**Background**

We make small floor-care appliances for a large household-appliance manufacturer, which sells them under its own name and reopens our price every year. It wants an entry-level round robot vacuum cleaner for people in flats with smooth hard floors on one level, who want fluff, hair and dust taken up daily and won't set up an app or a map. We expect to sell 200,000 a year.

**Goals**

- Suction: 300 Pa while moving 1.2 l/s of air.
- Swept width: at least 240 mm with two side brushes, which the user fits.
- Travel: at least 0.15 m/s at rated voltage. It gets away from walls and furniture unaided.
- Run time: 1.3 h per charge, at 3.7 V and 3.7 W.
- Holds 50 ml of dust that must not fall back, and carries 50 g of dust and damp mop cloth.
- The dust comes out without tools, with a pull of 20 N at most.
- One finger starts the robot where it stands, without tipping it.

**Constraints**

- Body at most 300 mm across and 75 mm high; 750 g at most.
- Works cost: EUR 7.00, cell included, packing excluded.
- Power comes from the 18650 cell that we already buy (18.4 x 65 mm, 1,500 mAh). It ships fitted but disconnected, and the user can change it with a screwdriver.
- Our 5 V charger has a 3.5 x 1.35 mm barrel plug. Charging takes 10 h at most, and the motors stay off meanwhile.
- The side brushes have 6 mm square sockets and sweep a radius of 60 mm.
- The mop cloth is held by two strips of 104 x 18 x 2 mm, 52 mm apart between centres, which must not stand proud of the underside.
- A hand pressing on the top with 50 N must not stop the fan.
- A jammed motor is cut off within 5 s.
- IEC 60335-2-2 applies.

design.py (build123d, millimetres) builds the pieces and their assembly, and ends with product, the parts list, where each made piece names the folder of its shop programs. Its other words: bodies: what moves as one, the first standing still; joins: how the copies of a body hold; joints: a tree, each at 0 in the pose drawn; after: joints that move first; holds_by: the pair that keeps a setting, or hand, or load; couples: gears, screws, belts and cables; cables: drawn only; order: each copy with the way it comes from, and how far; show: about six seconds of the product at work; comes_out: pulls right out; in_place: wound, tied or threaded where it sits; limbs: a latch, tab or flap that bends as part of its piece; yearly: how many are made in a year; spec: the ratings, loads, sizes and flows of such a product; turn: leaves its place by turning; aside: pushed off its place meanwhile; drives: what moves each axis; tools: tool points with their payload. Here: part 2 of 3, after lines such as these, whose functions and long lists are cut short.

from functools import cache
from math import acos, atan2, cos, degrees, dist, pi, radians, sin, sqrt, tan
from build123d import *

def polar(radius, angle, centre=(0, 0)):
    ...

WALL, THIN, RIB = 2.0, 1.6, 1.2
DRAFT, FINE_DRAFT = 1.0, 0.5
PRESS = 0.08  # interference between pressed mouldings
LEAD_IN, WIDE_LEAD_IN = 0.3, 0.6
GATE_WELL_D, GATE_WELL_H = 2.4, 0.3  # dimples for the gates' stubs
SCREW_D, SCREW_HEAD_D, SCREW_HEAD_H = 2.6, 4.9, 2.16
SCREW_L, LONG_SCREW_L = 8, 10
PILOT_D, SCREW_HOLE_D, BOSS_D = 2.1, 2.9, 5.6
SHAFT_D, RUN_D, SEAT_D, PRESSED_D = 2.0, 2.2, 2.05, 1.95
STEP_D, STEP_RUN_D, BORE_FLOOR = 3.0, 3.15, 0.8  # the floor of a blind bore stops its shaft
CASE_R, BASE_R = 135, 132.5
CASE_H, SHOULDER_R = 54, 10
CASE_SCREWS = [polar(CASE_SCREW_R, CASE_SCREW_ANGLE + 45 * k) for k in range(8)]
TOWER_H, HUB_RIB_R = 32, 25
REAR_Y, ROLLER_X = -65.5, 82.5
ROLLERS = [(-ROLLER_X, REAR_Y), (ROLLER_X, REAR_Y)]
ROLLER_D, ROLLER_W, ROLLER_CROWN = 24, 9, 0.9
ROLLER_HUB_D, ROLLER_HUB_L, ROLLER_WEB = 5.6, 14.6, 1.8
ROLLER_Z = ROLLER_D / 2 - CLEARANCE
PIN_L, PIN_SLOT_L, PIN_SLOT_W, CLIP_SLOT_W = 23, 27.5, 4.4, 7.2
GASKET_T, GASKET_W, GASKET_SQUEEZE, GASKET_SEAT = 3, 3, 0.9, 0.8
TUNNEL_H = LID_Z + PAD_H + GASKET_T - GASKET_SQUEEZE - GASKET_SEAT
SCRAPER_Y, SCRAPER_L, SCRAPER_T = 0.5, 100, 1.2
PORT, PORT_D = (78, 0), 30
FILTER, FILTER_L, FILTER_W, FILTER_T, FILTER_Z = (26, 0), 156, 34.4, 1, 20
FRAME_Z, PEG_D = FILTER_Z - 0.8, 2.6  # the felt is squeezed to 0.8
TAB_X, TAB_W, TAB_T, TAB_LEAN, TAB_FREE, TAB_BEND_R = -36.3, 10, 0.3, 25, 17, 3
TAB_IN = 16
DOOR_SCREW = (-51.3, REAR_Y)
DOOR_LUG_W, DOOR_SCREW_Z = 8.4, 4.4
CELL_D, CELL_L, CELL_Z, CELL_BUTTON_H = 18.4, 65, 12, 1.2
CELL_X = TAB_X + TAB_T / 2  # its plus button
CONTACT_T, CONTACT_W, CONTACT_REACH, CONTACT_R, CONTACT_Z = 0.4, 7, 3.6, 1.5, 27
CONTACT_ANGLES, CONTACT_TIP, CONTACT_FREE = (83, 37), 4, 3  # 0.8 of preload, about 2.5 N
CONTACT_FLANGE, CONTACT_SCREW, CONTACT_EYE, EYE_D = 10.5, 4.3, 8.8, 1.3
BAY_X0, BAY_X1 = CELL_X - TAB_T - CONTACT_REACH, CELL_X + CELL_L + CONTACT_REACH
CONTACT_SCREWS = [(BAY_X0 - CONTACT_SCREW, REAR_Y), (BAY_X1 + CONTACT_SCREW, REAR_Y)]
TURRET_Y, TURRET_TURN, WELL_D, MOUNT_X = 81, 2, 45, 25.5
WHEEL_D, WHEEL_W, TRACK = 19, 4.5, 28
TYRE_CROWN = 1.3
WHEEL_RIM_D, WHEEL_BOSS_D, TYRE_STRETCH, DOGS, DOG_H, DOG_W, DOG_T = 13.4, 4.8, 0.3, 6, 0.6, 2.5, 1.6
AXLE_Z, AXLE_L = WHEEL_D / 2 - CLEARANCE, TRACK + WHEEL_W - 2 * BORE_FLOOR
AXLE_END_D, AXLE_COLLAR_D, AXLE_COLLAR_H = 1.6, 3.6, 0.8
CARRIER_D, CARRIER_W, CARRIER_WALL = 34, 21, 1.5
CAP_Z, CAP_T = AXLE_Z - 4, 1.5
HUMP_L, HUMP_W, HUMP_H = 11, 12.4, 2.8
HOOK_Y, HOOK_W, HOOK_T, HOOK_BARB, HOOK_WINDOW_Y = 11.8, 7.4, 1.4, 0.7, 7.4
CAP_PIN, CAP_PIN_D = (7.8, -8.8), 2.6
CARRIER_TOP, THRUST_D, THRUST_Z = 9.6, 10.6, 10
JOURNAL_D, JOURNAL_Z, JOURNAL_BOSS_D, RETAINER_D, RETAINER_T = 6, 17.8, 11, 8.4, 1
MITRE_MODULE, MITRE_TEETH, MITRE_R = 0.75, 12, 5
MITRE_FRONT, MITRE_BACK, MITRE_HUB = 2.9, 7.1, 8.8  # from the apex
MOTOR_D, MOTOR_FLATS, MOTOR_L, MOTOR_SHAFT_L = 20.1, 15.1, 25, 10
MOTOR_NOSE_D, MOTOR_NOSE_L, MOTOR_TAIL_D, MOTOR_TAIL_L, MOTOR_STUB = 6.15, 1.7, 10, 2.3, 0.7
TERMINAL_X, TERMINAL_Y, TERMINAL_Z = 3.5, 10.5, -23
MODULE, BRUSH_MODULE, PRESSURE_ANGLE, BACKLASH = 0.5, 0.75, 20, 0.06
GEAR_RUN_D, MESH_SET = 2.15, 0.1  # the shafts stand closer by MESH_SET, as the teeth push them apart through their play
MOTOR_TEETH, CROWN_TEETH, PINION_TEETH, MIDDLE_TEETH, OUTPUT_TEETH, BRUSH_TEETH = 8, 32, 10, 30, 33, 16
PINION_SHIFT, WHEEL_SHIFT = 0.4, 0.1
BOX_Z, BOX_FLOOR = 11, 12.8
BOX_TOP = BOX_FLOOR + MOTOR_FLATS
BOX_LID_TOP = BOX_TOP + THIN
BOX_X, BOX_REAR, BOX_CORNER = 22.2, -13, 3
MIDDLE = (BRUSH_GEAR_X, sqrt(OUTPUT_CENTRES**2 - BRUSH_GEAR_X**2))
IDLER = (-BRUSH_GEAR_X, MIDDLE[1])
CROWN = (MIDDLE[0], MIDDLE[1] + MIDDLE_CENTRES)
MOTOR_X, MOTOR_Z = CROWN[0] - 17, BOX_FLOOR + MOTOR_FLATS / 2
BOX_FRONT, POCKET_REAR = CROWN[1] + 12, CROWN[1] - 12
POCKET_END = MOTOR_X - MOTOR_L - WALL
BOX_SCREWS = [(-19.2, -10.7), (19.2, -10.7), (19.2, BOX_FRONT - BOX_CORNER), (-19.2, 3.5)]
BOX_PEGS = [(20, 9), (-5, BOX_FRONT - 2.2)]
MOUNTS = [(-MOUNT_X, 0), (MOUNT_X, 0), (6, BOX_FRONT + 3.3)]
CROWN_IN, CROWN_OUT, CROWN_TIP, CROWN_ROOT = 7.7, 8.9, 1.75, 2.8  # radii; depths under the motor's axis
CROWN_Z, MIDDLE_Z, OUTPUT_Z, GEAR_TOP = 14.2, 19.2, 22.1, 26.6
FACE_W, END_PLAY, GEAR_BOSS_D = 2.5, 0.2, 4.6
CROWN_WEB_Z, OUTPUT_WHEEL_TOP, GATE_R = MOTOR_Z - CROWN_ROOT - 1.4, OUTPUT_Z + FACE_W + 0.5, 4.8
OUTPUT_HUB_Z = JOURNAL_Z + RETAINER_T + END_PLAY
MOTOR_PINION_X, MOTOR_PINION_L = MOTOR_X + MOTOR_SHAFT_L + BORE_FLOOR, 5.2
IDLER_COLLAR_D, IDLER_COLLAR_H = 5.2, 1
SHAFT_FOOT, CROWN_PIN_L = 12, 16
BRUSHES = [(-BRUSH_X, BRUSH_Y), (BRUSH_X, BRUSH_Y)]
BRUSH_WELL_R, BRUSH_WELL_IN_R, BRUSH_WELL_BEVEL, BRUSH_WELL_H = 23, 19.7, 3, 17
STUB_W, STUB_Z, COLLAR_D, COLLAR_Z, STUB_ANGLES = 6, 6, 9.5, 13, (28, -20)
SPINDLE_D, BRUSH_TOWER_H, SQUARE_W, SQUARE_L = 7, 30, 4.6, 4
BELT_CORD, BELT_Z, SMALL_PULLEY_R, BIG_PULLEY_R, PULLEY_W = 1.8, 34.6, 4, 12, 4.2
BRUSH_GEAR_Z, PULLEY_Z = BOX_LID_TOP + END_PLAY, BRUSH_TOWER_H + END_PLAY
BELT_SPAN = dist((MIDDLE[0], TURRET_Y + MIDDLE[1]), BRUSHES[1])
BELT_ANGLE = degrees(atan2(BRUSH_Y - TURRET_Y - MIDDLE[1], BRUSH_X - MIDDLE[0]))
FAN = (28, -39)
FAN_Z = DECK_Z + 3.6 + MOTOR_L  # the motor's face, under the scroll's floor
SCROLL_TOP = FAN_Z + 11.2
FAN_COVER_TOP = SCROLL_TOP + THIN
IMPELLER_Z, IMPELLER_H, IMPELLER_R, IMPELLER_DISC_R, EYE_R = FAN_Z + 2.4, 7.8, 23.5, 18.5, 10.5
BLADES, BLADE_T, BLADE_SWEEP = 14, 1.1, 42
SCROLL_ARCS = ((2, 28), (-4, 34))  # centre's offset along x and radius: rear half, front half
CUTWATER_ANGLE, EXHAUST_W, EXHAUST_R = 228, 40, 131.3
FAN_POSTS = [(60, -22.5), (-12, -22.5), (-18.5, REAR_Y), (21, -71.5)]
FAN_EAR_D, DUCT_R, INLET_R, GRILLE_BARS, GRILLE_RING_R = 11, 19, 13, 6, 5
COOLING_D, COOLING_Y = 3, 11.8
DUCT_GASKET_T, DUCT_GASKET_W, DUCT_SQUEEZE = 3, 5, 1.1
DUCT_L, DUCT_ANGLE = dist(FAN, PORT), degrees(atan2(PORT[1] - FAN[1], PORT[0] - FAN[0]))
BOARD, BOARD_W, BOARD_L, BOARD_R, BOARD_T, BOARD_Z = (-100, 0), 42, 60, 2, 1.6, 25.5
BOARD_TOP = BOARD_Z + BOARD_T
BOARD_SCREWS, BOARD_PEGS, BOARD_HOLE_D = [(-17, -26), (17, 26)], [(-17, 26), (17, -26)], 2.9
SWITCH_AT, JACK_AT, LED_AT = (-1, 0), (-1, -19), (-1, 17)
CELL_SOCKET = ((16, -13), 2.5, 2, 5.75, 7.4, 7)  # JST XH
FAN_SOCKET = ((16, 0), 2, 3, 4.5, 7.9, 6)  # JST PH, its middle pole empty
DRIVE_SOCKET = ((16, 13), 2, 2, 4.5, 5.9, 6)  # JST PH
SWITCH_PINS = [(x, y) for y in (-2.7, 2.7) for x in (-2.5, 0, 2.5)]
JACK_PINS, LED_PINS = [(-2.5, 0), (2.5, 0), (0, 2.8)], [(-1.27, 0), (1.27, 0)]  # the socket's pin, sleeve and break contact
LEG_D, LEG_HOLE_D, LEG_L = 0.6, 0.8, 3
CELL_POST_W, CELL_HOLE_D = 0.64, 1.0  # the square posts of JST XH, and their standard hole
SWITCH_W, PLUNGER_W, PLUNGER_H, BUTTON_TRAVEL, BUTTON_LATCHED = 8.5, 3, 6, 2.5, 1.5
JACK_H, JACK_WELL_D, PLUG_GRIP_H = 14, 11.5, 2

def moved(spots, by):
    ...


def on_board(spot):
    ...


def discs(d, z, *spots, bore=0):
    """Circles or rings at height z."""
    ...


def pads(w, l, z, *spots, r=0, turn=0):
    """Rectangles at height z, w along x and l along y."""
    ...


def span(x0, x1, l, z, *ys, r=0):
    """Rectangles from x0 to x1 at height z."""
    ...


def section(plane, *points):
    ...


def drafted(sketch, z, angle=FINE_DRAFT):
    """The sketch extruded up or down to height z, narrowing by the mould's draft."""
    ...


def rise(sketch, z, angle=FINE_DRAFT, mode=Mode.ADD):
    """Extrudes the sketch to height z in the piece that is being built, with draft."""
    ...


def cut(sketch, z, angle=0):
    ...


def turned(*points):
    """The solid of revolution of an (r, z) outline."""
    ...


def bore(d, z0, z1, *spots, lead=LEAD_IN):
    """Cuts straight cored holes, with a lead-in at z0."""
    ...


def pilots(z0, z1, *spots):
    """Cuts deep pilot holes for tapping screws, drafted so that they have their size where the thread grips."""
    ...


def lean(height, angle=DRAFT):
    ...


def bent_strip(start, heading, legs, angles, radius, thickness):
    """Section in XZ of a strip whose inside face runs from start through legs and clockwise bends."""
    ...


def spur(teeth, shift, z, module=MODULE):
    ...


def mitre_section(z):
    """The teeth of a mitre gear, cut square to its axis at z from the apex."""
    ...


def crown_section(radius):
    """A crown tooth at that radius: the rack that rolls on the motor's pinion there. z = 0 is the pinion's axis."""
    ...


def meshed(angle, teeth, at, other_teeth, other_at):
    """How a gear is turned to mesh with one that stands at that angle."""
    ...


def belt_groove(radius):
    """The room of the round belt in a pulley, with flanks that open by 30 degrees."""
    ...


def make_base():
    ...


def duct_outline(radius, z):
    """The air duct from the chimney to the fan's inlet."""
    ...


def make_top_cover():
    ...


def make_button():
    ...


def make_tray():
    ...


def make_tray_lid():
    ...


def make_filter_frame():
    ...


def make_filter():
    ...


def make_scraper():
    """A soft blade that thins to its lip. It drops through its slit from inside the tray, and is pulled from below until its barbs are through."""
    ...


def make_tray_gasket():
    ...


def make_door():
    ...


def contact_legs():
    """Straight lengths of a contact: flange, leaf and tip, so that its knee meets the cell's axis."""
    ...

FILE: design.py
def make_contact():
    with BuildPart() as contact:
        extrude(bent_strip((-CONTACT_FLANGE, 0), 0, contact_legs(), CONTACT_ANGLES, CONTACT_R, CONTACT_T), amount=CONTACT_W / 2, both=True)
        cut(discs(SCREW_HOLE_D, 0, (-CONTACT_SCREW, 0)), CONTACT_T)
        cut(discs(EYE_D, 0, (-CONTACT_EYE, 0)), CONTACT_T)
    return contact.part


def make_pull_tab():
    """Film that keeps the cell from its contact until the buyer pulls it out."""
    with BuildPart() as tab:
        extrude(bent_strip((-TAB_T / 2, TAB_IN), -90, (TAB_IN, TAB_FREE), (TAB_LEAN,), TAB_BEND_R, TAB_T), amount=TAB_W / 2, both=True)
        tip = tab.faces().sort_by(Axis.Z)[0]
        fillet(tip.edges().sort_by(SortBy.LENGTH)[:2], TAB_W / 2 - 0.5)
    return tab.part


# ---------------------------------------------------------------- turret and rollers


def turret_outline(inset, z):
    return discs(CARRIER_D - 2 * inset, z) & pads(CARRIER_W - 2 * inset, CARRIER_D, z)


def carrier_room():
    """The carrier's inside, with the slots for the axle."""
    mouth = CAP_Z + CAP_T
    with BuildPart() as room:
        rise(turret_outline(CARRIER_WALL - 0.05, mouth), CARRIER_TOP - THIN, DRAFT)
        with BuildSketch(Plane.YZ):
            with Locations((0, AXLE_Z - (RUN_D - SHAFT_D) / 4)):
                Circle(RUN_D / 2)
                Rectangle(RUN_D, AXLE_Z - mouth, align=(Align.CENTER, Align.MAX))
        extrude(amount=CARRIER_W / 2 + 1, both=True)
    return room.part


def barb_windows():
    """Windows in the carrier's top, through which the mould forms the hooks' barbs."""
    y = HOOK_Y + 1.4 - lean(CARRIER_TOP - CAP_Z, FINE_DRAFT)
    return drafted(pads(HOOK_W + 0.8, 2.8, CARRIER_TOP, (0, -y), (0, y)), CAP_Z - 0.1)


def make_carrier():
    mouth, roof, top = CAP_Z + CAP_T, CARRIER_TOP - THIN, JOURNAL_Z - END_PLAY
    with BuildPart() as carrier:
        rise(turret_outline(0, mouth), CARRIER_TOP)
        add(carrier_room(), mode=Mode.SUBTRACT)

        # Thrust ring and hollow journal, greased: long and slim, so that the wheels' push doesn't lock it
        foot, r = AXLE_Z + MITRE_HUB + END_PLAY, JOURNAL_D / 2
        rise(discs(THRUST_D, CARRIER_TOP, bore=THRUST_D - 2 * RIB), THRUST_Z)
        add(turned((0, foot), (r, foot), (r, CARRIER_TOP), (r - 0.08, top - LEAD_IN), (r - 0.08 - LEAD_IN, top), (0, top)))
        shaft_r = STEP_RUN_D / 2
        add(turned((0, foot), (shaft_r, foot), (shaft_r + 0.1, top - LEAD_IN), (shaft_r + 0.1 + LEAD_IN, top), (0, top)), mode=Mode.SUBTRACT)

        # Hooks and the pin for the cap
        barb_y = HOOK_Y + 0.1 + HOOK_BARB
        hook = [(HOOK_Y - HOOK_T - 0.2, roof), (HOOK_Y - HOOK_T, CAP_Z - 2), (HOOK_Y - 0.4, CAP_Z - 2), (barb_y, CAP_Z - 0.4), (barb_y, roof)]
        with BuildPart():
            for way in (-1, 1):
                extrude(section(Plane.YZ, *[(way * y, z) for y, z in hook]), amount=HOOK_W, both=True)
            rise(pads(HOOK_W + 0.3, CARRIER_D, roof), CAP_Z - 2, 0.6, Mode.INTERSECT)
        add(barb_windows(), mode=Mode.SUBTRACT)
        rise(discs(CAP_PIN_D + 0.3, roof, CAP_PIN), mouth)
        rise(discs(CAP_PIN_D - 0.1, mouth, CAP_PIN), mouth - 0.8, 10)
    return carrier.part


def make_cap():
    top, hump_x = CAP_Z + CAP_T, (HUMP_L - CARRIER_W) / 2
    with BuildPart() as cap:
        rise(turret_outline(0, CAP_Z), top, 0)
        fillet(cap.faces().sort_by(Axis.Z)[0].edges(), 0.4)

        # Hump over the axle's gear
        with BuildPart() as hump:
            rise(pads(HUMP_L, HUMP_W, top, (hump_x, 0)), CAP_Z - HUMP_H, 0)
            fillet(hump.faces().sort_by(Axis.Z)[0].edges().filter_by(Axis.X), 2)
            fillet(hump.faces().sort_by(Axis.X)[-1].edges().filter_by_position(Axis.Z, CAP_Z - HUMP_H - 1, top - 0.1), 0.6)
        with BuildPart(mode=Mode.SUBTRACT) as room:
            rise(pads(HUMP_L - 2.6, HUMP_W - 2.6, top, (hump_x, 0)), CAP_Z - HUMP_H + 1.3, DRAFT)
            fillet(room.faces().sort_by(Axis.Z)[0].edges().filter_by(Axis.X), 0.8)

        # Saddle before the axle's collar, which locates it
        rise(pads(RIB, 3.4, CAP_Z - HUMP_H + 1.3, (AXLE_COLLAR_H + END_PLAY + RIB / 2 - MITRE_FRONT, 0)), AXLE_Z - RUN_D / 2 - 0.1, DRAFT)

        # Tongues that close the axle's slots; windows for the hooks, hole for the pin
        x = CARRIER_W / 2 - 0.65
        rise(pads(1.3, RUN_D - 0.2, top, (-x, 0), (x, 0)), AXLE_Z - RUN_D / 2, 0)
        y = (HOOK_WINDOW_Y + HOOK_Y + 0.1) / 2
        cut(pads(HOOK_W + 0.5, HOOK_Y + 0.1 - HOOK_WINDOW_Y, CAP_Z, (0, -y), (0, y)), top)
        cut(discs(CAP_PIN_D + 0.1, CAP_Z, CAP_PIN), top)
    return cap.part


def make_retainer():
    """A washer under the output gear: the output shaft hangs on it, and the turret on the shaft's mitre gear."""
    with BuildPart() as ring:
        extrude(discs(RETAINER_D, 0), amount=RETAINER_T)
        bore(STEP_D + 0.4, RETAINER_T, 0)
    return ring.part


def dogs():
    """The dogs on a drive wheel's rim, which key and hold its tyre."""
    with BuildPart() as ring:
        with PolarLocations(WHEEL_RIM_D / 2, DOGS):
            Box(2 * DOG_H, DOG_W, DOG_T)
    return ring.part


def make_wheel():
    rim, boss, side = WHEEL_RIM_D / 2, WHEEL_BOSS_D / 2, WHEEL_W / 2
    half = [(0, side), (boss, side), (boss + 0.1, 0.8), (rim - RIB - 0.1, 0.8), (rim - RIB, side), (rim - LEAD_IN, side), (rim, side - LEAD_IN)]
    with BuildPart() as wheel:
        add(turned(*half, *[(r, -z) for r, z in half[::-1]]))
        add(dogs())
        bore(AXLE_END_D - (SHAFT_D - PRESSED_D), -side, side - BORE_FLOOR)
    return wheel.part


def make_tyre():
    inside, edge, side = (WHEEL_RIM_D - TYRE_STRETCH) / 2, WHEEL_D / 2 - TYRE_CROWN, WHEEL_W / 2
    with BuildPart() as tyre:
        with BuildSketch(Plane.XZ):
            with BuildLine():
                tread = ThreePointArc((edge, -side), (WHEEL_D / 2, 0), (edge, side))
                Polyline(tread @ 1, (inside, side), (inside, -side), tread @ 0)
            make_face()
        revolve(axis=Axis.Z)
        add(dogs(), mode=Mode.SUBTRACT)
    return tyre.part


def make_roller():
    edge, rim, hub = ROLLER_D / 2 - ROLLER_CROWN, ROLLER_D / 2 - 2.2, ROLLER_HUB_D / 2
    half = [(rim, ROLLER_W / 2), (rim - 0.15, ROLLER_WEB / 2), (hub + 0.15, ROLLER_WEB / 2), (hub, ROLLER_HUB_L / 2), (0, ROLLER_HUB_L / 2)]
    with BuildPart() as roller:
        with BuildSketch(Plane.XZ):
            with BuildLine():
                tread = ThreePointArc((edge, -ROLLER_W / 2), (ROLLER_D / 2, 0), (edge, ROLLER_W / 2))
                Polyline(tread @ 1, *half, *[(r, -z) for r, z in half[::-1]], tread @ 0)
            make_face()
        revolve(axis=Axis.Z)
        bore(RUN_D, -ROLLER_HUB_L / 2, ROLLER_HUB_L / 2)
        cut(discs(GATE_WELL_D, ROLLER_HUB_L / 2, (hub, 0)), ROLLER_HUB_L / 2 - GATE_WELL_H, 30)
    return roller.part


def shaft_outline(start, *steps, chamfer_by=0.25):
    """The (r, z) outline of a shaft from z = start through steps of (diameter, z of its end), chamfered at both ends."""
    side, z = [], start
    for d, end in steps:
        side += [(d / 2, z), (d / 2, end)]
        z = end
    first, last = side[0][0], side[-1][0]
    return [(0, start), (first - chamfer_by, start), (first, start + chamfer_by), *side[1:-1], (last, z - chamfer_by), (last - chamfer_by, z), (0, z)]


def axle_outline():
    """Its ends are thinner, so that the gear passes over the wheel's knurl on the way to its collar."""
    step = (TRACK - WHEEL_W) / 2 - END_PLAY
    return shaft_outline(-AXLE_L / 2, (AXLE_END_D, -step), (SHAFT_D, -MITRE_FRONT), (AXLE_COLLAR_D, AXLE_COLLAR_H - MITRE_FRONT), (SHAFT_D, step), (AXLE_END_D, AXLE_L / 2))


def output_outline():
    """The mitre gear and the output gear go on from opposite ends, each up to its shoulder."""
    return shaft_outline(AXLE_Z + MITRE_FRONT, (SHAFT_D, AXLE_Z + MITRE_HUB), (STEP_D, OUTPUT_HUB_Z), (SHAFT_D, BOX_LID_TOP - END_PLAY))


def middle_outline():
    """The middle gear goes on from below and the brush gear from above; the step between them runs in the lid, whose bore clears the knurl."""
    return shaft_outline(SHAFT_FOOT, (SHAFT_D, GEAR_TOP), (STEP_D, BRUSH_GEAR_Z), (SHAFT_D, BELT_Z + PULLEY_W / 2))


def idler_outline():
    """Like the middle shaft, with a collar under the lid."""
    return shaft_outline(SHAFT_FOOT, (SHAFT_D, GEAR_TOP - IDLER_COLLAR_H), (IDLER_COLLAR_D, GEAR_TOP), (STEP_D, BRUSH_GEAR_Z), (SHAFT_D, BELT_Z + PULLEY_W / 2))


def make_axle():
    return turned(*axle_outline())


def make_roller_pin():
    return turned(*shaft_outline(0, (SHAFT_D, PIN_L)))


def make_output_shaft():
    return turned(*output_outline())


def make_middle_shaft():
    return turned(*middle_outline())


def make_idler_pin():
    return turned(*idler_outline())


# ---------------------------------------------------------------- gearbox


def box_outline(inset, z):
    with BuildSketch(Plane.XY.offset(z)) as sketch:
        x, front, rear, end, side = BOX_X - inset, BOX_FRONT - inset, BOX_REAR + inset, POCKET_END + inset, POCKET_REAR + inset
        Polygon((x, rear), (x, front), (end, front), (end, side), (-x, side), (-x, rear), align=None)
        fillet(vertices(), 1 if inset else BOX_CORNER - 0.5)
    return sketch.sketch


def motor_seat(d, x):
    """Cuts an open seat for one of the motor's bosses into the wall at x."""
    with BuildSketch(Plane.YZ.offset(x)) as seat:
        with Locations((CROWN[1], MOTOR_Z)):
            Circle(d / 2)
            Polygon((-d / 2, 0), (d / 2, 0), (d / 2 + 0.5, MOTOR_FLATS), (-d / 2 - 0.5, MOTOR_FLATS), align=None)
    extrude(seat.sketch, amount=1.5, both=True, mode=Mode.SUBTRACT)


def make_gearbox():
    with BuildPart() as box:
        rise(box_outline(0, BOX_Z), BOX_TOP)
        cut(box_outline(THIN, BOX_TOP), BOX_FLOOR, FINE_DRAFT)

        # Mounting ears, screw bosses with their feet, dowels for the lid
        for (x, y), (ex, ey) in zip(MOUNTS, ((-BOX_X + 1, 0), (BOX_X - 1, 0), (MOUNTS[2][0], BOX_FRONT - 1))):
            rise(discs(7, BOX_Z, (x, y)) + pads(abs(x - ex) or 7, abs(y - ey) or 7, BOX_Z, ((x + ex) / 2, (y + ey) / 2)), BOX_FLOOR, 0)
        cut(discs(SCREW_HOLE_D, BOX_Z, *MOUNTS), BOX_FLOOR)
        rise(discs(BOSS_D + 0.6, BOX_Z, *BOX_SCREWS), BOX_TOP)
        rise(discs(BOSS_D, BOX_Z, *BOX_SCREWS[:2], bore=BOSS_D - 2), BOX_Z - 1)
        pilots(BOX_TOP, BOX_FLOOR, *BOX_SCREWS)
        rise(discs(3.8, BOX_FLOOR, *BOX_PEGS), BOX_TOP)
        rise(discs(SHAFT_D, BOX_TOP, *BOX_PEGS), BOX_LID_TOP, 3)

        # The turret's bearing with a recess that centres the retainer, the shafts' bearings, and the seat on which the crown gear runs
        r, seat, rim, recess = JOURNAL_D / 2 + 0.1, JOURNAL_Z - 0.05, JOURNAL_Z + RETAINER_T - END_PLAY, RETAINER_D / 2 + 0.15
        rise(discs(JOURNAL_BOSS_D, BOX_FLOOR), rim)
        rise(discs(JOURNAL_BOSS_D, BOX_Z), THRUST_Z)
        add(turned((0, THRUST_Z), (r + LEAD_IN, THRUST_Z), (r, THRUST_Z + LEAD_IN), (r - 0.08, seat), (recess, seat), (recess + LEAD_IN, rim), (0, rim)), mode=Mode.SUBTRACT)
        rise(discs(GEAR_BOSS_D, BOX_FLOOR, MIDDLE, IDLER), CROWN_WEB_Z - 0.35)
        bore(GEAR_RUN_D, CROWN_WEB_Z - 0.35, SHAFT_FOOT - 0.05, MIDDLE, IDLER)
        rise(discs(GEAR_BOSS_D, BOX_FLOOR, CROWN), CROWN_Z - 0.05)
        bore(SEAT_D, CROWN_Z - 0.05, SHAFT_FOOT, CROWN)

        # The motor hangs by its bosses in two walls
        wall_x = MOTOR_X + 0.2 + THIN / 2
        rise(pads(THIN, BOX_FRONT - POCKET_REAR - 5, BOX_FLOOR, (wall_x, CROWN[1] + 1.5)), BOX_TOP)
        motor_seat(MOTOR_NOSE_D + 0.1, wall_x)
        motor_seat(MOTOR_TAIL_D + 0.1, POCKET_END + THIN / 2)
    return box.part


def make_gearbox_lid():
    with BuildPart() as lid:
        rise(box_outline(0, BOX_TOP) + discs(BOSS_D + 0.6, BOX_TOP, *BOX_SCREWS), BOX_LID_TOP, 0)

        # The bearings' wide lead-ins gather the shafts as they stand in the case.
        rise(discs(GEAR_BOSS_D + 0.4, BOX_TOP), OUTPUT_WHEEL_TOP + END_PLAY)
        bore(GEAR_RUN_D, OUTPUT_WHEEL_TOP + END_PLAY, BOX_LID_TOP, lead=WIDE_LEAD_IN)
        rise(discs(STEP_D + 3, BOX_TOP, MIDDLE, IDLER), GEAR_TOP + END_PLAY)
        bore(STEP_RUN_D, GEAR_TOP + END_PLAY, BOX_LID_TOP, MIDDLE, IDLER, lead=WIDE_LEAD_IN)
        rise(discs(GEAR_BOSS_D, BOX_TOP, CROWN), OUTPUT_Z + END_PLAY)
        bore(SEAT_D, OUTPUT_Z + END_PLAY, SHAFT_FOOT + CROWN_PIN_L + END_PLAY, CROWN, lead=WIDE_LEAD_IN)
        cut(discs(SCREW_HOLE_D, BOX_TOP, *BOX_SCREWS), BOX_LID_TOP)
        bore(SHAFT_D + 0.1, BOX_TOP, BOX_LID_TOP, *BOX_PEGS)
        cut(span(POCKET_END - 2, MOTOR_X + TERMINAL_Z + 2.6, 12, BOX_TOP, CROWN[1], r=1), BOX_LID_TOP)
    return lid.part


def make_motor_pinion():
    with BuildPart() as pinion:
        extrude(spur(MOTOR_TEETH, PINION_SHIFT, 0), amount=MOTOR_PINION_L)
        bore(PRESSED_D, MOTOR_PINION_L, BORE_FLOOR)
    return pinion.part


def make_crown_gear():
    web_top = MOTOR_Z - CROWN_ROOT
    with BuildPart(mode=Mode.PRIVATE) as tooth:
        loft([crown_section(r) for r in (CROWN_IN, CROWN_OUT)], ruled=True)
    with BuildPart() as gear:
        rise(discs(2 * CROWN_OUT + 0.15, web_top), CROWN_WEB_Z, 0)
        rise(discs(2 * GATE_R + RIB, CROWN_WEB_Z, bore=2 * GATE_R - RIB), CROWN_Z)  # stiffens the web, and takes the gate clear of the seat
        rise(discs(GEAR_BOSS_D, web_top), CROWN_Z)
        rise(spur(PINION_TEETH, PINION_SHIFT, web_top), OUTPUT_Z, 0)
        with Locations((0, 0, MOTOR_Z)):
            with PolarLocations(0, CROWN_TEETH):
                add(tooth.part)
        bore(GEAR_RUN_D, CROWN_Z, OUTPUT_Z)
    return gear.part


def make_middle_gear():
    with BuildPart() as gear:
        extrude(spur(MIDDLE_TEETH, WHEEL_SHIFT, MIDDLE_Z), amount=FACE_W)
        rise(spur(PINION_TEETH, PINION_SHIFT, MIDDLE_Z + FACE_W), GEAR_TOP, 0)
        cut(discs(GATE_WELL_D, MIDDLE_Z, (GATE_R, 0)), MIDDLE_Z + GATE_WELL_H, 30)
        bore(PRESSED_D, GEAR_TOP, MIDDLE_Z)
    return gear.part


def make_output_gear():
    with BuildPart() as gear:
        rise(spur(OUTPUT_TEETH, WHEEL_SHIFT, OUTPUT_Z), OUTPUT_WHEEL_TOP, 0)
        cut(discs(GATE_WELL_D, OUTPUT_WHEEL_TOP, (GATE_R, 0)), OUTPUT_WHEEL_TOP - GATE_WELL_H, 30)
        rise(discs(5, OUTPUT_Z), OUTPUT_HUB_Z)
        bore(PRESSED_D, OUTPUT_HUB_Z, OUTPUT_WHEEL_TOP)
    return gear.part


def make_mitre_gear():
    """Its apex is the origin."""
    with BuildPart() as gear:
        loft([mitre_section(MITRE_FRONT), mitre_section(MITRE_BACK)], ruled=True)
        rise(discs(2 * MITRE_R, MITRE_BACK + 0.5), MITRE_FRONT - 0.5, FINE_DRAFT, Mode.INTERSECT)
        rise(discs(5, MITRE_BACK), MITRE_HUB)
        for end in (MITRE_HUB, MITRE_FRONT):
            bore(PRESSED_D, end, MITRE_BACK)
    return gear.part


def make_brush_gear():
    top = BELT_Z + PULLEY_W / 2
    with BuildPart() as gear:
        rise(spur(BRUSH_TEETH, 0, BRUSH_GEAR_Z, BRUSH_MODULE), BELT_Z - PULLEY_W / 2, 0)
        rise(discs(2 * SMALL_PULLEY_R + 1.6, BELT_Z - PULLEY_W / 2), top, 0)
        add(belt_groove(SMALL_PULLEY_R), mode=Mode.SUBTRACT)
        cut(discs(7.2, BRUSH_GEAR_Z, bore=4.6), BRUSH_GEAR_Z + 2, 2)
        bore(PRESSED_D, BRUSH_GEAR_Z, top)
    return gear.part


# ---------------------------------------------------------------- brush drives


def make_spindle():
    shoulder = BRUSH_WELL_H + 1 - END_PLAY
    with BuildPart() as spindle:
        rise(pads(STUB_W + 0.1, STUB_W + 0.1, COLLAR_Z, r=0.5), STUB_Z)
        chamfer(spindle.faces().sort_by(Axis.Z)[0].edges(), LEAD_IN)
        rise(discs(COLLAR_D, shoulder), COLLAR_Z)
        rise(discs(SPINDLE_D, shoulder), PULLEY_Z - END_PLAY)
        rise(pads(SQUARE_W, SQUARE_W, PULLEY_Z - END_PLAY, r=0.5), PULLEY_Z + SQUARE_L)
        cut(discs(PILOT_D, STUB_Z), BRUSH_WELL_H + 3, 0.6)
        pilots(PULLEY_Z + SQUARE_L, BRUSH_WELL_H + 3 + THIN, (0, 0))
    return spindle.part


def make_pulley():
    z0, z1, web = BELT_Z - PULLEY_W / 2, BELT_Z + PULLEY_W / 2, PULLEY_Z + SQUARE_L
    inner_d = 2 * BIG_PULLEY_R - BELT_CORD - 3
    with BuildPart() as pulley:
        rise(discs(2 * BIG_PULLEY_R + 2, z0), z1, 0)
        add(belt_groove(BIG_PULLEY_R), mode=Mode.SUBTRACT)
        cut(discs(inner_d, z0), web, DRAFT)
        cut(discs(inner_d, z1), web + 1.4, DRAFT)
        for turn in (0, 90):
            rise(pads(inner_d + 1, RIB, web, turn=turn) - discs(7, web), z1, 0)
        rise(discs(9, web), PULLEY_Z)
        cut(pads(SQUARE_W + 0.15, SQUARE_W + 0.15, PULLEY_Z, r=0.4), web, FINE_DRAFT)
        cut(discs(SCREW_HOLE_D, web), z1)
    return pulley.part


def make_belt():
    """As stretched from the small pulley at the origin to the big one on +x."""
    wrap = degrees(acos((SMALL_PULLEY_R - BIG_PULLEY_R) / BELT_SPAN))
    with BuildPart() as belt:
        with BuildLine() as path:
            small = CenterArc((0, 0), SMALL_PULLEY_R, wrap, 360 - 2 * wrap)
            big = CenterArc((BELT_SPAN, 0), BIG_PULLEY_R, -wrap, 2 * wrap)
            Line(small @ 1, big @ 0)
            Line(big @ 1, small @ 0)
        with BuildSketch(Plane(small @ 0, z_dir=small % 0)):
            Circle(BELT_CORD / 2)
        sweep(path=path.wire())
    return belt.part


# ---------------------------------------------------------------- fan


def scroll_outline(grow, z):
    """The scroll's room and its exhaust channel, which runs out past the rim."""
    (rear_x, rear_r), (front_x, front_r) = SCROLL_ARCS
    rear, front = (FAN[0] + rear_x, FAN[1]), (FAN[0] + front_x, FAN[1])
    with BuildSketch(Plane.XY.offset(z)) as sketch:
        with BuildLine():
            first = CenterArc(rear, rear_r, CUTWATER_ANGLE, 360 - CUTWATER_ANGLE)
            second = CenterArc(front, front_r, 0, 174)
            Polyline(second @ 1, (-EXHAUST_W / 2, -CASE_R - 5), (EXHAUST_W / 2, -CASE_R - 5), first @ 0)
        make_face()
        fillet(vertices().sort_by_distance(first @ 0)[0], 2)
        if grow:
            offset(amount=grow, kind=Kind.INTERSECTION)
    return sketch.sketch


def scroll_room():
    return drafted(scroll_outline(0, SCROLL_TOP), FAN_Z + THIN, DRAFT)

def make_fan_housing():
    with BuildPart() as housing:
        rise(scroll_outline(THIN, SCROLL_TOP) & discs(2 * EXHAUST_R, SCROLL_TOP), FAN_Z, DRAFT)
        rise(discs(FAN_EAR_D, SCROLL_TOP, *FAN_POSTS), SCROLL_TOP - THIN, 0)
        add(scroll_room(), mode=Mode.SUBTRACT)
        cut(discs(SCREW_HOLE_D, SCROLL_TOP, *FAN_POSTS), SCROLL_TOP - THIN)

        # The motor's nose centres the scroll, and two ribs hold its flats
        bore(MOTOR_NOSE_D + 0.1, FAN_Z, FAN_Z + THIN, FAN)
        x = MOTOR_FLATS / 2 + 0.1 + RIB / 2
        rise(pads(RIB, 12, FAN_Z, (FAN[0] - x, FAN[1]), (FAN[0] + x, FAN[1])), FAN_Z - 4, 2)

        # The low pressure under the impeller's disc draws cooling air along the motor's can.
        cut(discs(COOLING_D, FAN_Z, *moved([(0, -COOLING_Y), (0, COOLING_Y)], FAN)), FAN_Z + THIN)
    return housing.part


def make_fan_cover():
    with BuildPart() as cover:
        rise((scroll_outline(THIN, SCROLL_TOP) & discs(2 * EXHAUST_R, SCROLL_TOP)) + discs(FAN_EAR_D, SCROLL_TOP, *FAN_POSTS) + duct_outline(DUCT_R + 3.5, SCROLL_TOP), FAN_COVER_TOP, 0)
        rise(discs(PORT_D, SCROLL_TOP, PORT), SCROLL_TOP - 2, 3)
        cut(discs(PORT_D - 2.6, SCROLL_TOP - 2, PORT), FAN_COVER_TOP, FINE_DRAFT)
        cut(discs(SCREW_HOLE_D, SCROLL_TOP, *FAN_POSTS), FAN_COVER_TOP)

        # Inlet grille of swept bars round a small ring
        with BuildSketch(Plane.XY.offset(SCROLL_TOP)):
            with Locations(FAN):
                Circle(INLET_R)
                Circle(GRILLE_RING_R, mode=Mode.SUBTRACT)
            for k in range(GRILLE_BARS):
                bar = [polar(r, 360 * k / GRILLE_BARS + turn, FAN) for r, turn in ((GRILLE_RING_R - 0.5, 0), (9, 27), (INLET_R + 1, 42))]
                SlotArc(Edge.make_three_point_arc(*bar), 1.4, mode=Mode.SUBTRACT)
            with Locations(FAN):
                Circle(GRILLE_RING_R - 1.5)
        extrude(amount=THIN, mode=Mode.SUBTRACT)
    return cover.part


def make_duct_gasket():
    with BuildPart() as gasket:
        with BuildSketch():
            SlotCenterToCenter(DUCT_L, 2 * DUCT_R + DUCT_GASKET_W)
            SlotCenterToCenter(DUCT_L, 2 * DUCT_R - DUCT_GASKET_W, mode=Mode.SUBTRACT)
        extrude(amount=DUCT_GASKET_T)
    return gasket.part


def impeller_eye(grow=0):
    """The cone between disc and ring, on which the halves of the impeller's mould shut."""
    r = IMPELLER_DISC_R + 0.1 + grow
    return turned((0, 0), (r, 0), (r + lean(IMPELLER_H, 3), IMPELLER_H), (0, IMPELLER_H))


def blade_outline(thickness, z):
    with BuildSketch(Plane.XY.offset(z)) as sketch:
        SlotArc(Edge.make_three_point_arc(polar(EYE_R, 0), polar(17, -0.55 * BLADE_SWEEP), polar(IMPELLER_R - 1, -BLADE_SWEEP)), thickness)
    return sketch.sketch


def make_impeller():
    """Backward-curved blades stand on the disc and hang from the ring, so that the mould opens straight."""
    shaft_end = FAN_Z + MOTOR_SHAFT_L - IMPELLER_Z
    with BuildPart(mode=Mode.PRIVATE) as blade:
        rise(blade_outline(BLADE_T + 0.35, 0), IMPELLER_H, DRAFT)
        add(impeller_eye(), mode=Mode.INTERSECT)
        with BuildPart():
            rise(blade_outline(BLADE_T, IMPELLER_H), 0, DRAFT)
            add(impeller_eye(-1), mode=Mode.SUBTRACT)
    with BuildPart() as impeller:
        rise(discs(2 * IMPELLER_DISC_R, 0), RIB, 3)
        rise(discs(2 * IMPELLER_R, IMPELLER_H - RIB, bore=2 * IMPELLER_DISC_R + 1.2), IMPELLER_H, 3)
        rise(discs(5.6, 0), shaft_end + BORE_FLOOR, 3)
        with PolarLocations(0, BLADES):
            add(blade.part)
        bore(PRESSED_D, 0, shaft_end)
    return impeller.part


# ---------------------------------------------------------------- board and bought parts


def socket_pins(socket):
    _, pitch, poles, *_ = socket
    return [(0, pitch * (k - (poles - 1) / 2)) for k in range(poles)]


def board_legs():
    return (moved(SWITCH_PINS, SWITCH_AT) + moved(JACK_PINS, JACK_AT) + moved(LED_PINS, LED_AT)
            + [pin for socket in (FAN_SOCKET, DRIVE_SOCKET) for pin in moved(socket_pins(socket), socket[0])])


def make_board():
    with BuildPart() as board:
        extrude(pads(BOARD_W, BOARD_L, 0, r=BOARD_R), amount=BOARD_T)
        cut(discs(BOARD_HOLE_D, 0, *BOARD_SCREWS, *BOARD_PEGS), BOARD_T)
        cut(discs(LEG_HOLE_D, 0, *board_legs()), BOARD_T)
        cut(discs(CELL_HOLE_D, 0, *moved(socket_pins(CELL_SOCKET), CELL_SOCKET[0])), BOARD_T)
    return board.part


def make_switch():
    with BuildPart() as switch:
        extrude(pads(SWITCH_W, SWITCH_W, 0), amount=SWITCH_W)
        cut(pads(PLUNGER_W + 0.1, PLUNGER_W + 0.1, SWITCH_W), 1.5)
        rise(discs(LEG_D, 0, *SWITCH_PINS), -LEG_L, 0)
    return switch.part


def make_plunger():
    with BuildPart() as plunger:
        rise(pads(PLUNGER_W, PLUNGER_W, 1.5 + BUTTON_TRAVEL), SWITCH_W + PLUNGER_H, 0)
        chamfer(plunger.faces().sort_by(Axis.Z)[-1].edges(), LEAD_IN)
    return plunger.part


def make_jack():
    """Upright socket for a 3.5 x 1.35 barrel plug, which opens its break contact."""
    with BuildPart() as jack:
        extrude(pads(9, 8, 0, r=0.8), amount=JACK_H)
        cut(discs(3.8, JACK_H, bore=1.3), JACK_H - 9)
        rise(discs(LEG_D, 0, *JACK_PINS), -LEG_L, 0)
    return jack.part


def make_indicator():
    top = CASE_H - 0.4 - BOARD_TOP
    with BuildPart() as lamp:
        extrude(discs(4.2, 0), amount=top - 4.6)
        rise(discs(3, top - 4.6), top, 0)
        fillet(lamp.faces().sort_by(Axis.Z)[-1].edges(), 1.4)
        rise(discs(LEG_D, 0, *LED_PINS), -LEG_L, 0)
    return lamp.part


def make_socket(size=DRIVE_SOCKET, post=0):
    """An upright JST socket, with the slot that keys its plug."""
    *_, width, length, height = size
    pins = socket_pins(size)
    with BuildPart() as socket:
        extrude(pads(width, length, 0), amount=height)
        cut(pads(width - 1.2, length - 1.2, height) + pads(2, 1.6, height, (width / 2 - 0.25, 0)), 1.5)
        rise(pads(post, post, 0, *pins) if post else discs(LEG_D, 0, *pins), -LEG_L, 0)
    return socket.part


def make_plug(size=DRIVE_SOCKET):
    *_, width, length, height = size
    with BuildPart() as plug:
        rise(pads(width - 1.2 + PRESS, length - 1.2 + PRESS, 1.5) + pads(1, 1.4, 1.5, (width / 2 - 0.55, 0)), height, 0)
        rise(pads(width, length - 0.1, height), height + PLUG_GRIP_H, 0)
    return plug.part


def make_cell_socket():
    return make_socket(CELL_SOCKET, CELL_POST_W)


def make_cell_plug():
    return make_plug(CELL_SOCKET)


def make_fan_socket():
    return make_socket(FAN_SOCKET)


def make_fan_plug():
    return make_plug(FAN_SOCKET)


def make_motor():
    """The can, with its face at z = 0 and both terminals on one flat."""
    with BuildPart() as motor:
        rise(discs(MOTOR_D, 0) & pads(MOTOR_D, MOTOR_FLATS, 0), -MOTOR_L, 0)
        rise(discs(MOTOR_NOSE_D, 0), MOTOR_NOSE_L, 0)
        rise(discs(MOTOR_TAIL_D, -MOTOR_L), -MOTOR_L - MOTOR_TAIL_L, 0)
        rise(pads(8.5, 1.4, -MOTOR_L, (0, MOTOR_FLATS / 2 + 0.7)), TERMINAL_Z + 2, 0)
        rise(pads(0.4, 2, TERMINAL_Z - 1, (-TERMINAL_X, TERMINAL_Y - 1), (TERMINAL_X, TERMINAL_Y - 1)), TERMINAL_Z + 1, 0)
        cut(discs(SHAFT_D + 0.06, MOTOR_NOSE_L), -MOTOR_L - MOTOR_TAIL_L)
        cut(discs(13.4, -2), -MOTOR_L + 4)
    return motor.part


def make_capacitor():
    """A ceramic disc whose legs lie against a motor's terminals."""
    y, centre = TERMINAL_Y - 0.3, TERMINAL_Z + 7
    with BuildPart() as capacitor:
        with BuildSketch(Plane.XZ.offset(-y)):
            with Locations((0, centre)):
                Circle(3)
        extrude(amount=0.9, both=True)
        fillet(capacitor.edges().filter_by(GeomType.CIRCLE), 0.7)
        leg_x = TERMINAL_X - 0.45
        with BuildSketch(Plane.XZ.offset(-y)):
            for way in (-1, 1):
                leg = ((leg_x + 0.25, TERMINAL_Z - 1), (leg_x + 0.25, centre - 3.5), (1.5, centre), (1, centre), (leg_x - 0.25, centre - 3.6), (leg_x - 0.25, TERMINAL_Z - 1))
                Polygon(*[(way * x, z) for x, z in leg][::way], align=None)
        extrude(amount=0.25, both=True)
    return capacitor.part


def make_rotor():
    with BuildPart() as rotor:
        rise(discs(SHAFT_D, MOTOR_SHAFT_L), -MOTOR_L - MOTOR_TAIL_L - MOTOR_STUB, 0)
        rise(discs(12.6, -2.1), -MOTOR_L + 4.1, 0)
    return rotor.part


def make_cell():
    r, shoulder = CELL_D / 2, CELL_L - CELL_BUTTON_H
    return turned((0, 0), (r - 0.4, 0), (r, 0.5), (r, shoulder - 0.5), (r - 0.4, shoulder), (3.3, shoulder), (3.3, CELL_L), (0, CELL_L))


def make_crown_pin():
    return turned(*shaft_outline(0, (SHAFT_D, CROWN_PIN_L), chamfer_by=0.2))


def make_screw(length=SCREW_L):
    r, head = SCREW_D / 2, SCREW_HEAD_D / 2
    with BuildPart() as screw:
        add(turned((0, -length), (0.25, -length), (r, 0.8 * SCREW_D - length), (r, 0), (head, 0), (head, 1.25), (1.65, SCREW_HEAD_H), (0, SCREW_HEAD_H)))
        for turn in (0, 90):
            cut(pads(2.8, 0.6, SCREW_HEAD_H, turn=turn), 1)
    return screw.part


def make_long_screw():
    return make_screw(LONG_SCREW_L)


# ---------------------------------------------------------------- assembly

ON_BACK = Pos(0, 0, CASE_H) * Rot(180, 0, 0)
DRIVE = ON_BACK * Pos(0, TURRET_Y)
TURRET = DRIVE * Rot(0, 0, TURRET_TURN)
AXLE = TURRET * Pos(0, 0, AXLE_Z)
DRIVE_MOTOR = DRIVE * Pos(MOTOR_X, CROWN[1], MOTOR_Z) * Rot(0, 90, 0) * Rot(0, 0, 90)
FAN_MOTOR = ON_BACK * Pos(*FAN, FAN_Z) * Rot(0, 0, 90)
ALONG_X, AGAINST_X, HEAD_DOWN = Rot(0, 90, 0), Rot(0, -90, 0), Rot(180, 0, 0)
CROWN_TURN = 180 / CROWN_TEETH
MIDDLE_TURN = meshed(CROWN_TURN, PINION_TEETH, CROWN, MIDDLE_TEETH, MIDDLE)
OUTPUT_TURN = meshed(MIDDLE_TURN, PINION_TEETH, MIDDLE, OUTPUT_TEETH, (0, 0))
IDLER_TURN = meshed(0, BRUSH_TEETH, MIDDLE, BRUSH_TEETH, IDLER)


def fitted(spot):
    """The place of a part on the board."""
    return ON_BACK * Pos(*on_board(spot), BOARD_TOP)


if __name__ == "__main__":
    screw, long_screw, motor, rotor, capacitor = make_screw(), make_long_screw(), make_motor(), make_rotor(), make_capacitor()
    wheel, tyre, roller, roller_pin, mitre_gear, brush_gear = make_wheel(), make_tyre(), make_roller(), make_roller_pin(), make_mitre_gear(), make_brush_gear()
    spindle, pulley, belt, contact = make_spindle(), make_pulley(), make_belt(), make_contact()
    brushes = [ON_BACK * Pos(*spot) * Rot(0, 0, turn) for spot, turn in zip(BRUSHES, STUB_ANGLES)]
    wheels = [AXLE * Pos(x, 0) * turn for x, turn in ((-TRACK / 2, AGAINST_X), (TRACK / 2, ALONG_X))]
    assembly = Compound(children=[
        ON_BACK * make_base(),  # Base-1
        ON_BACK * make_top_cover(),  # Top cover-1
        *[ON_BACK * Pos(*spot, TOWER_H - WALL) * HEAD_DOWN * screw for spot in CASE_SCREWS],  # Case screw
        *[ON_BACK * Pos(*spot, ROLLER_Z) * ALONG_X * roller for spot in ROLLERS],  # Roller
        *[ON_BACK * Pos(x - PIN_L / 2, y, ROLLER_Z) * ALONG_X * roller_pin for x, y in ROLLERS],  # Roller pin
        ON_BACK * make_tray(),  # Dust tray-1
        ON_BACK * make_tray_lid(),  # Tray lid-1
        ON_BACK * Pos(*FILTER, FRAME_Z) * make_filter(),  # Filter-1
        ON_BACK * Pos(*FILTER, FRAME_Z - WALL) * make_filter_frame(),  # Filter frame-1
        ON_BACK * Pos(0, SCRAPER_Y) * make_scraper(),  # Scraper-1
        ON_BACK * Pos(*PORT, TUNNEL_H + GASKET_SEAT - GASKET_T) * make_tray_gasket(),  # Tray gasket-1
        ON_BACK * make_door(),  # Battery door-1
        ON_BACK * Pos(*DOOR_SCREW, DOOR_SCREW_Z) * HEAD_DOWN * screw,  # Door screw-1
        ON_BACK * Pos(TAB_X, REAR_Y) * make_pull_tab(),  # Pull tab-1
        ON_BACK * Pos(CELL_X + CELL_L, REAR_Y, CELL_Z) * AGAINST_X * make_cell(),  # Cell-1
        *[ON_BACK * Pos(x, REAR_Y, CONTACT_Z) * Rot(0, 0, turn) * contact for x, turn in ((BAY_X0, 0), (BAY_X1, 180))],  # Cell contact
        *[ON_BACK * Pos(*spot, CONTACT_Z + CONTACT_T) * screw for spot in CONTACT_SCREWS],  # Contact screw
        TURRET * make_carrier(),  # Turret carrier-1
        TURRET * make_cap(),  # Turret cap-1
        DRIVE * Pos(0, 0, JOURNAL_Z) * make_retainer(),  # Turret retainer-1
        AXLE * ALONG_X * make_axle(),  # Drive axle-1
        *[place * wheel for place in wheels],  # Drive wheel
        *[place * tyre for place in wheels],  # Tyre
        AXLE * AGAINST_X * Rot(0, 0, 180 / MITRE_TEETH) * mitre_gear,  # Mitre gear-1
        AXLE * mitre_gear,  # Mitre gear-2
        DRIVE * make_gearbox(),  # Gearbox case-1
        DRIVE * make_gearbox_lid(),  # Gearbox lid-1
        *[DRIVE * Pos(*spot, BOX_LID_TOP) * screw for spot in BOX_SCREWS],  # Gearbox screw
        *[DRIVE * Pos(*spot, BOX_FLOOR) * screw for spot in MOUNTS],  # Mount screw
        DRIVE_MOTOR * motor,  # Drive motor-1
        DRIVE_MOTOR * rotor,  # Drive rotor-1
        DRIVE * Pos(MOTOR_PINION_X, CROWN[1], MOTOR_Z) * AGAINST_X * make_motor_pinion(),  # Motor pinion-1
        DRIVE * Pos(*CROWN, SHAFT_FOOT) * make_crown_pin(),  # Crown pin-1
        DRIVE * Pos(*CROWN) * Rot(0, 0, CROWN_TURN) * make_crown_gear(),  # Crown gear-1
        DRIVE * Pos(*MIDDLE) * Rot(0, 0, MIDDLE_TURN) * make_middle_gear(),  # Middle gear-1
        DRIVE * Pos(*MIDDLE) * make_middle_shaft(),  # Middle shaft-1
        DRIVE * Rot(0, 0, OUTPUT_TURN) * make_output_gear(),  # Output gear-1
        DRIVE * make_output_shaft(),  # Output shaft-1
        DRIVE * Pos(*IDLER) * make_idler_pin(),  # Idler pin-1
        *[DRIVE * Pos(*spot) * Rot(0, 0, turn) * brush_gear for spot, turn in ((IDLER, IDLER_TURN), (MIDDLE, 0))],  # Brush gear
        *[DRIVE * Pos(*spot, BELT_Z) * Rot(0, 0, turn) * belt for spot, turn in ((IDLER, 180 - BELT_ANGLE), (MIDDLE, BELT_ANGLE))],  # Belt
        *[place * spindle for place in brushes],  # Brush spindle
        *[place * pulley for place in brushes],  # Brush pulley
        *[place * Pos(0, 0, PULLEY_Z + SQUARE_L + 1.4) * screw for place in brushes],  # Pulley screw
        FAN_MOTOR * motor,  # Fan motor-1
        FAN_MOTOR * rotor,  # Fan rotor-1
        *[place * capacitor for place in (DRIVE_MOTOR, FAN_MOTOR)],  # Motor capacitor
        ON_BACK * make_fan_housing(),  # Fan housing-1
        ON_BACK * Pos(*FAN, IMPELLER_Z) * make_impeller(),  # Impeller-1
        ON_BACK * make_fan_cover(),  # Fan cover-1
        *[ON_BACK * Pos(*spot, FAN_COVER_TOP) * long_screw for spot in FAN_POSTS],  # Fan screw
        ON_BACK * Pos(*polar(DUCT_L / 2, DUCT_ANGLE, FAN), FAN_COVER_TOP) * Rot(0, 0, DUCT_ANGLE) * make_duct_gasket(),  # Duct gasket-1
        ON_BACK * Pos(*BOARD, BOARD_Z) * make_board(),  # Board-1
        *[fitted(spot) * screw for spot in BOARD_SCREWS],  # Board screw
        fitted(SWITCH_AT) * make_switch(),  # Power switch-1
        fitted(SWITCH_AT) * make_plunger(),  # Switch plunger-1
        ON_BACK * Pos(*on_board(SWITCH_AT)) * make_button(),  # Button-1
        fitted(JACK_AT) * make_jack(),  # Charging socket-1
        fitted(LED_AT) * make_indicator(),  # Indicator-1
        fitted(CELL_SOCKET[0]) * make_cell_socket(),  # Cell socket-1
        fitted(CELL_SOCKET[0]) * make_cell_plug(),  # Cell plug-1
        fitted(FAN_SOCKET[0]) * make_fan_socket(),  # Fan socket-1
        fitted(FAN_SOCKET[0]) * make_fan_plug(),  # Fan plug-1
        fitted(DRIVE_SOCKET[0]) * make_socket(),  # Lead socket-1
        fitted(DRIVE_SOCKET[0]) * make_plug(),  # Lead plug-1
    ])


# ---------------------------------------------------------------- the product


def at(x, y, z):
    """A point of the frame of use, with the robot on its back."""
    return [x, -y, CASE_H - z]


def at_drive(spot, z):
    return at(spot[0], TURRET_Y + spot[1], z)


def copies(name, count):
    return [f"{name}-{k + 1}" for k in range(count)]


def made(material, finish, folder, **more):
    return {"folder": folder, "material": material, "finish": finish, **more}


def hinge(name, body, where, axis, on="frame"):
    return {"name": name, "type": "hinge", "on": on, "moves": body, "at": where, "axis": axis}


def put(names, way, travel):
    return {"put": [names] if isinstance(names, str) else names, "from": way, "travel": travel}


def lead(colour, *points, gauge=26):
    """A wire of that AWG through the points."""
    spots = [Vector(at(*p)) for p in points]
    ways = [(spots[min(k + 1, len(spots) - 1)] - spots[max(k - 1, 0)]).normalized() for k in range(len(spots))]
    ways[-1] = OUTWARD
    return {"d": {24: 1.4, 26: 1.2}[gauge], "finish": f"{colour} plastic", "through": [["frame", list(p), list(w)] for p, w in zip(spots, ways)]}


def into_plug(socket, pole, bow):
    """The last points of a wire: a bow over the board, then down into its plug."""
    x, y = on_board(socket[0])
    y, top = y + pole * socket_pins(socket)[-1][1], BOARD_TOP + socket[-1] + PLUG_GRIP_H
    return (x + 13, y + bow, top + 7), (x + 5, y + bow / 4, top + 9), (x, y, top)


INWARD, OUTWARD, RIGHT, LEFT = [0, 0, -1], [0, 0, 1], [1, 0, 0], [-1, 0, 0]  # inward: from the sole toward the top cover
AXLE_RIGHT, AXLE_LEFT = ([*polar(way, -TURRET_TURN), 0] for way in (1, -1))
BLACK, WHITE, STEEL = "#242221 plastic", "white plastic", "zinc steel"
ACETAL, WIRE = "acetal (POM)", "cold-heading steel C10C"
DRIVE_MOTOR_NAME, FAN_MOTOR_NAME = "DC motor 130, knurled shaft, 3.7 V 1.3 W, 8000 rpm", "DC motor 130, knurled shaft, 3.7 V 2.4 W, 12000 rpm"
SWITCH_NAME = "latching push switch 8.5 x 8.5 DPDT, 30 V 0.1 A"
SCREW = {"bought": f"TAPPING {SCREW_D}x{SCREW_L}", "finish": STEEL}
TURRET_AXIS_Y, MOTOR_TERMINAL = TURRET_Y + CROWN[1], (MOTOR_X + TERMINAL_Z, MOTOR_Z + TERMINAL_Y)
FAN_TERMINAL = (FAN[0] - TERMINAL_Y, FAN_Z + TERMINAL_Z)
SOCKETS, PLUGS = ([f"{name} {part}-1" for name in ("Cell", "Fan", "Lead")] for part in ("socket", "plug"))

product = {
    "name": "Round bump-and-go robot vacuum cleaner",
    "yearly": 200000,
    "pieces": {
        "Base": made("ABS", BLACK, "base"),
        "Top cover": made("ABS", BLACK, "top_cover"),
        "Button": made("ABS", BLACK, "button"),
        "Roller": made("PP", "#3a3d42 plastic", "roller"),
        "Roller pin": made(WIRE, "brass", "roller_pin"),
        "Dust tray": made("ABS", BLACK, "tray"),
        "Tray lid": made("PP", "#151515 plastic", "tray_lid"),
        "Filter": made("felt", "white felt", "filter"),
        "Filter frame": made("PP", "grey plastic", "filter_frame"),
        "Scraper": made("TPE", WHITE, "scraper"),
        "Tray gasket": made("foam", "dark grey foam", "tray_gasket"),
        "Battery door": made("ABS", BLACK, "door"),
        "Pull tab": made("PET", "#d4d2e2 plastic", "pull_tab", flexible=True),
        "Cell contact": made("phosphor bronze", "nickel", "contact", flexible=True),
        "Turret carrier": made(ACETAL, BLACK, "carrier"),
        "Turret cap": made("ABS", BLACK, "cap"),
        "Turret retainer": made(ACETAL, WHITE, "retainer"),
        "Drive axle": made(WIRE, "nickel", "axle"),
        "Drive wheel": made(ACETAL, WHITE, "wheel"),
        "Tyre": made("TPE", "#dfe6ea plastic", "tyre"),
        "Mitre gear": made(ACETAL, WHITE, "mitre_gear"),
        "Gearbox case": made("PA6", BLACK, "gearbox"),
        "Gearbox lid": made("PA6", BLACK, "gearbox_lid"),
        "Motor pinion": made(ACETAL, WHITE, "motor_pinion"),
        "Crown gear": made("PA6", WHITE, "crown_gear"),
        "Middle gear": made(ACETAL, WHITE, "middle_gear"),
        "Output gear": made("PA6", WHITE, "output_gear"),
        "Middle shaft": made(WIRE, "nickel", "middle_shaft"),
        "Output shaft": made(WIRE, "nickel", "output_shaft"),
        "Idler pin": made(WIRE, "nickel", "idler_pin"),
        "Brush gear": made(ACETAL, WHITE, "brush_gear"),
        "Brush spindle": made(ACETAL, BLACK, "spindle"),
        "Brush pulley": made(ACETAL, BLACK, "pulley"),
        "Fan housing": made("ABS", BLACK, "fan_housing"),
        "Impeller": made("PP", "#d9dcdf plastic", "impeller"),
        "Fan cover": made("ABS", BLACK, "fan_cover"),
        "Duct gasket": made("foam", "dark grey foam", "duct_gasket"),
        "Board": made("FR4", "#d8b84a plastic", "board"),
        "Drive motor": {"bought": DRIVE_MOTOR_NAME, "finish": STEEL, "material": "steel", "grams": 12},
        "Drive rotor": {"bought": DRIVE_MOTOR_NAME, "finish": "steel", "material": "steel", "grams": 5},
        "Fan motor": {"bought": FAN_MOTOR_NAME, "finish": STEEL, "material": "steel", "grams": 12},
        "Fan rotor": {"bought": FAN_MOTOR_NAME, "finish": "steel", "material": "steel", "grams": 5},
        "Motor capacitor": {"bought": "ceramic disc capacitor 100 nF 50 V", "finish": "#d9793a plastic", "material": "ceramic", "grams": 0.2},
        "Belt": {"bought": "round belt 1.8 x 178, silicone", "finish": "#e6e6e0 rubber", "material": "silicone", "grams": 0.6},
        "Cell": {"bought": "CELL 18650", "finish": "#8a5aa8 plastic", "grams": 42},
        "Crown pin": {"bought": f"ISO2338 2x{CROWN_PIN_L}"},
        "Power switch": {"bought": SWITCH_NAME, "finish": "grey plastic", "material": "PA6", "grams": 0.9},
        "Switch plunger": {"bought": SWITCH_NAME, "finish": WHITE, "material": ACETAL, "grams": 0.1},
        "Charging socket": {"bought": "upright DC socket 3.5 x 1.35 with break contact, 5 V 1 A", "finish": "black plastic", "material": "PA6", "grams": 1.2},
        "Indicator": {"bought": "red LED 3 mm 2 V 3 mA on a 22 mm spacer", "finish": "red plastic", "material": "PA6", "grams": 0.5},
        "Cell socket": {"bought": "JST B2B-XH-A socket, 3 A", "finish": WHITE, "material": "PA6", "grams": 0.3},
        "Cell plug": {"bought": "JST XHP-2 plug, 3 A", "finish": WHITE, "material": "PA6", "grams": 0.3},
        "Fan socket": {"bought": "JST B3B-PH-K socket, 2 A", "finish": WHITE, "material": "PA6", "grams": 0.2},
        "Fan plug": {"bought": "JST PHR-3 plug, 2 A", "finish": WHITE, "material": "PA6", "grams": 0.2},
        "Lead socket": {"bought": "JST B2B-PH-K socket, 2 A", "finish": WHITE, "material": "PA6", "grams": 0.2},
        "Lead plug": {"bought": "JST PHR-2 plug, 2 A", "finish": WHITE, "material": "PA6", "grams": 0.2},
        **{f"{name} screw": SCREW for name in ("Case", "Door", "Contact", "Gearbox", "Mount", "Pulley", "Board")},
        "Fan screw": {"bought": f"TAPPING {SCREW_D}x{LONG_SCREW_L}", "finish": STEEL},
    },
    "bodies": {
        "frame": ["Base-1"],
        "turret": ["Turret carrier-1", "Turret cap-1"],
        "axle": ["Drive axle-1", *copies("Drive wheel", 2), *copies("Tyre", 2), "Mitre gear-1"],
        "output shaft": ["Output shaft-1", "Output gear-1", "Mitre gear-2", "Turret retainer-1"],  # the retainer is captive on the shaft and free to turn
        "middle shaft": ["Middle shaft-1", "Middle gear-1", "Brush gear-2"],
        "crown gear": ["Crown gear-1"],
        "drive rotor": ["Drive rotor-1", "Motor pinion-1"],
        "idler": ["Idler pin-1", "Brush gear-1"],
        "left spindle": ["Brush spindle-1", "Brush pulley-1", "Pulley screw-1"],
        "right spindle": ["Brush spindle-2", "Brush pulley-2", "Pulley screw-2"],
        "impeller": ["Fan rotor-1", "Impeller-1"],
        "left roller": ["Roller-1"],
        "right roller": ["Roller-2"],
        "tray": ["Dust tray-1", "Tray lid-1", "Filter-1", "Filter frame-1", "Scraper-1"],
        "button": ["Switch plunger-1", "Button-1"],
        "tab": ["Pull tab-1"],
    },
    "joins": [
        *[[pin, "Base-1", "snap"] for pin in copies("Roller pin", 2)],
        ["Tray lid-1", "Dust tray-1", "snap"],
        ["Filter frame-1", "Tray lid-1", "snap"],
        ["Scraper-1", "Dust tray-1", "snap"],
        # Both gaskets are self-adhesive.
        ["Tray gasket-1", "Base-1", "glue"],
        ["Duct gasket-1", "Fan cover-1", "glue"],
        ["Turret cap-1", "Turret carrier-1", "snap"],
        *[[tyre, wheel, "snap"] for tyre, wheel in zip(copies("Tyre", 2), copies("Drive wheel", 2))],
        # Every shaft is knurled under what is pressed on it, and each press ends on a shoulder or on the floor of a blind bore.
        *[[name, "Drive axle-1", "press"] for name in ("Drive wheel-1", "Drive wheel-2", "Mitre gear-1")],
        *[[name, "Output shaft-1", "press"] for name in ("Output gear-1", "Mitre gear-2")],
        *[[name, "Middle shaft-1", "press"] for name in ("Middle gear-1", "Brush gear-2")],
        ["Brush gear-1", "Idler pin-1", "press"],
        ["Motor pinion-1", "Drive rotor-1", "press"],
        ["Impeller-1", "Fan rotor-1", "press"],
        ["Button-1", "Switch plunger-1", "press"],  # also captive under the top cover
        ["Motor capacitor-1", "Drive motor-1", "solder"],
        ["Motor capacitor-2", "Fan motor-1", "solder"],
        *[[name, "Board-1", "solder"] for name in ("Power switch-1", "Charging socket-1", "Indicator-1", *SOCKETS)],
        *[[plug, socket, "press"] for plug, socket in zip(PLUGS, SOCKETS)],  # the plugs' own friction locks
    ],
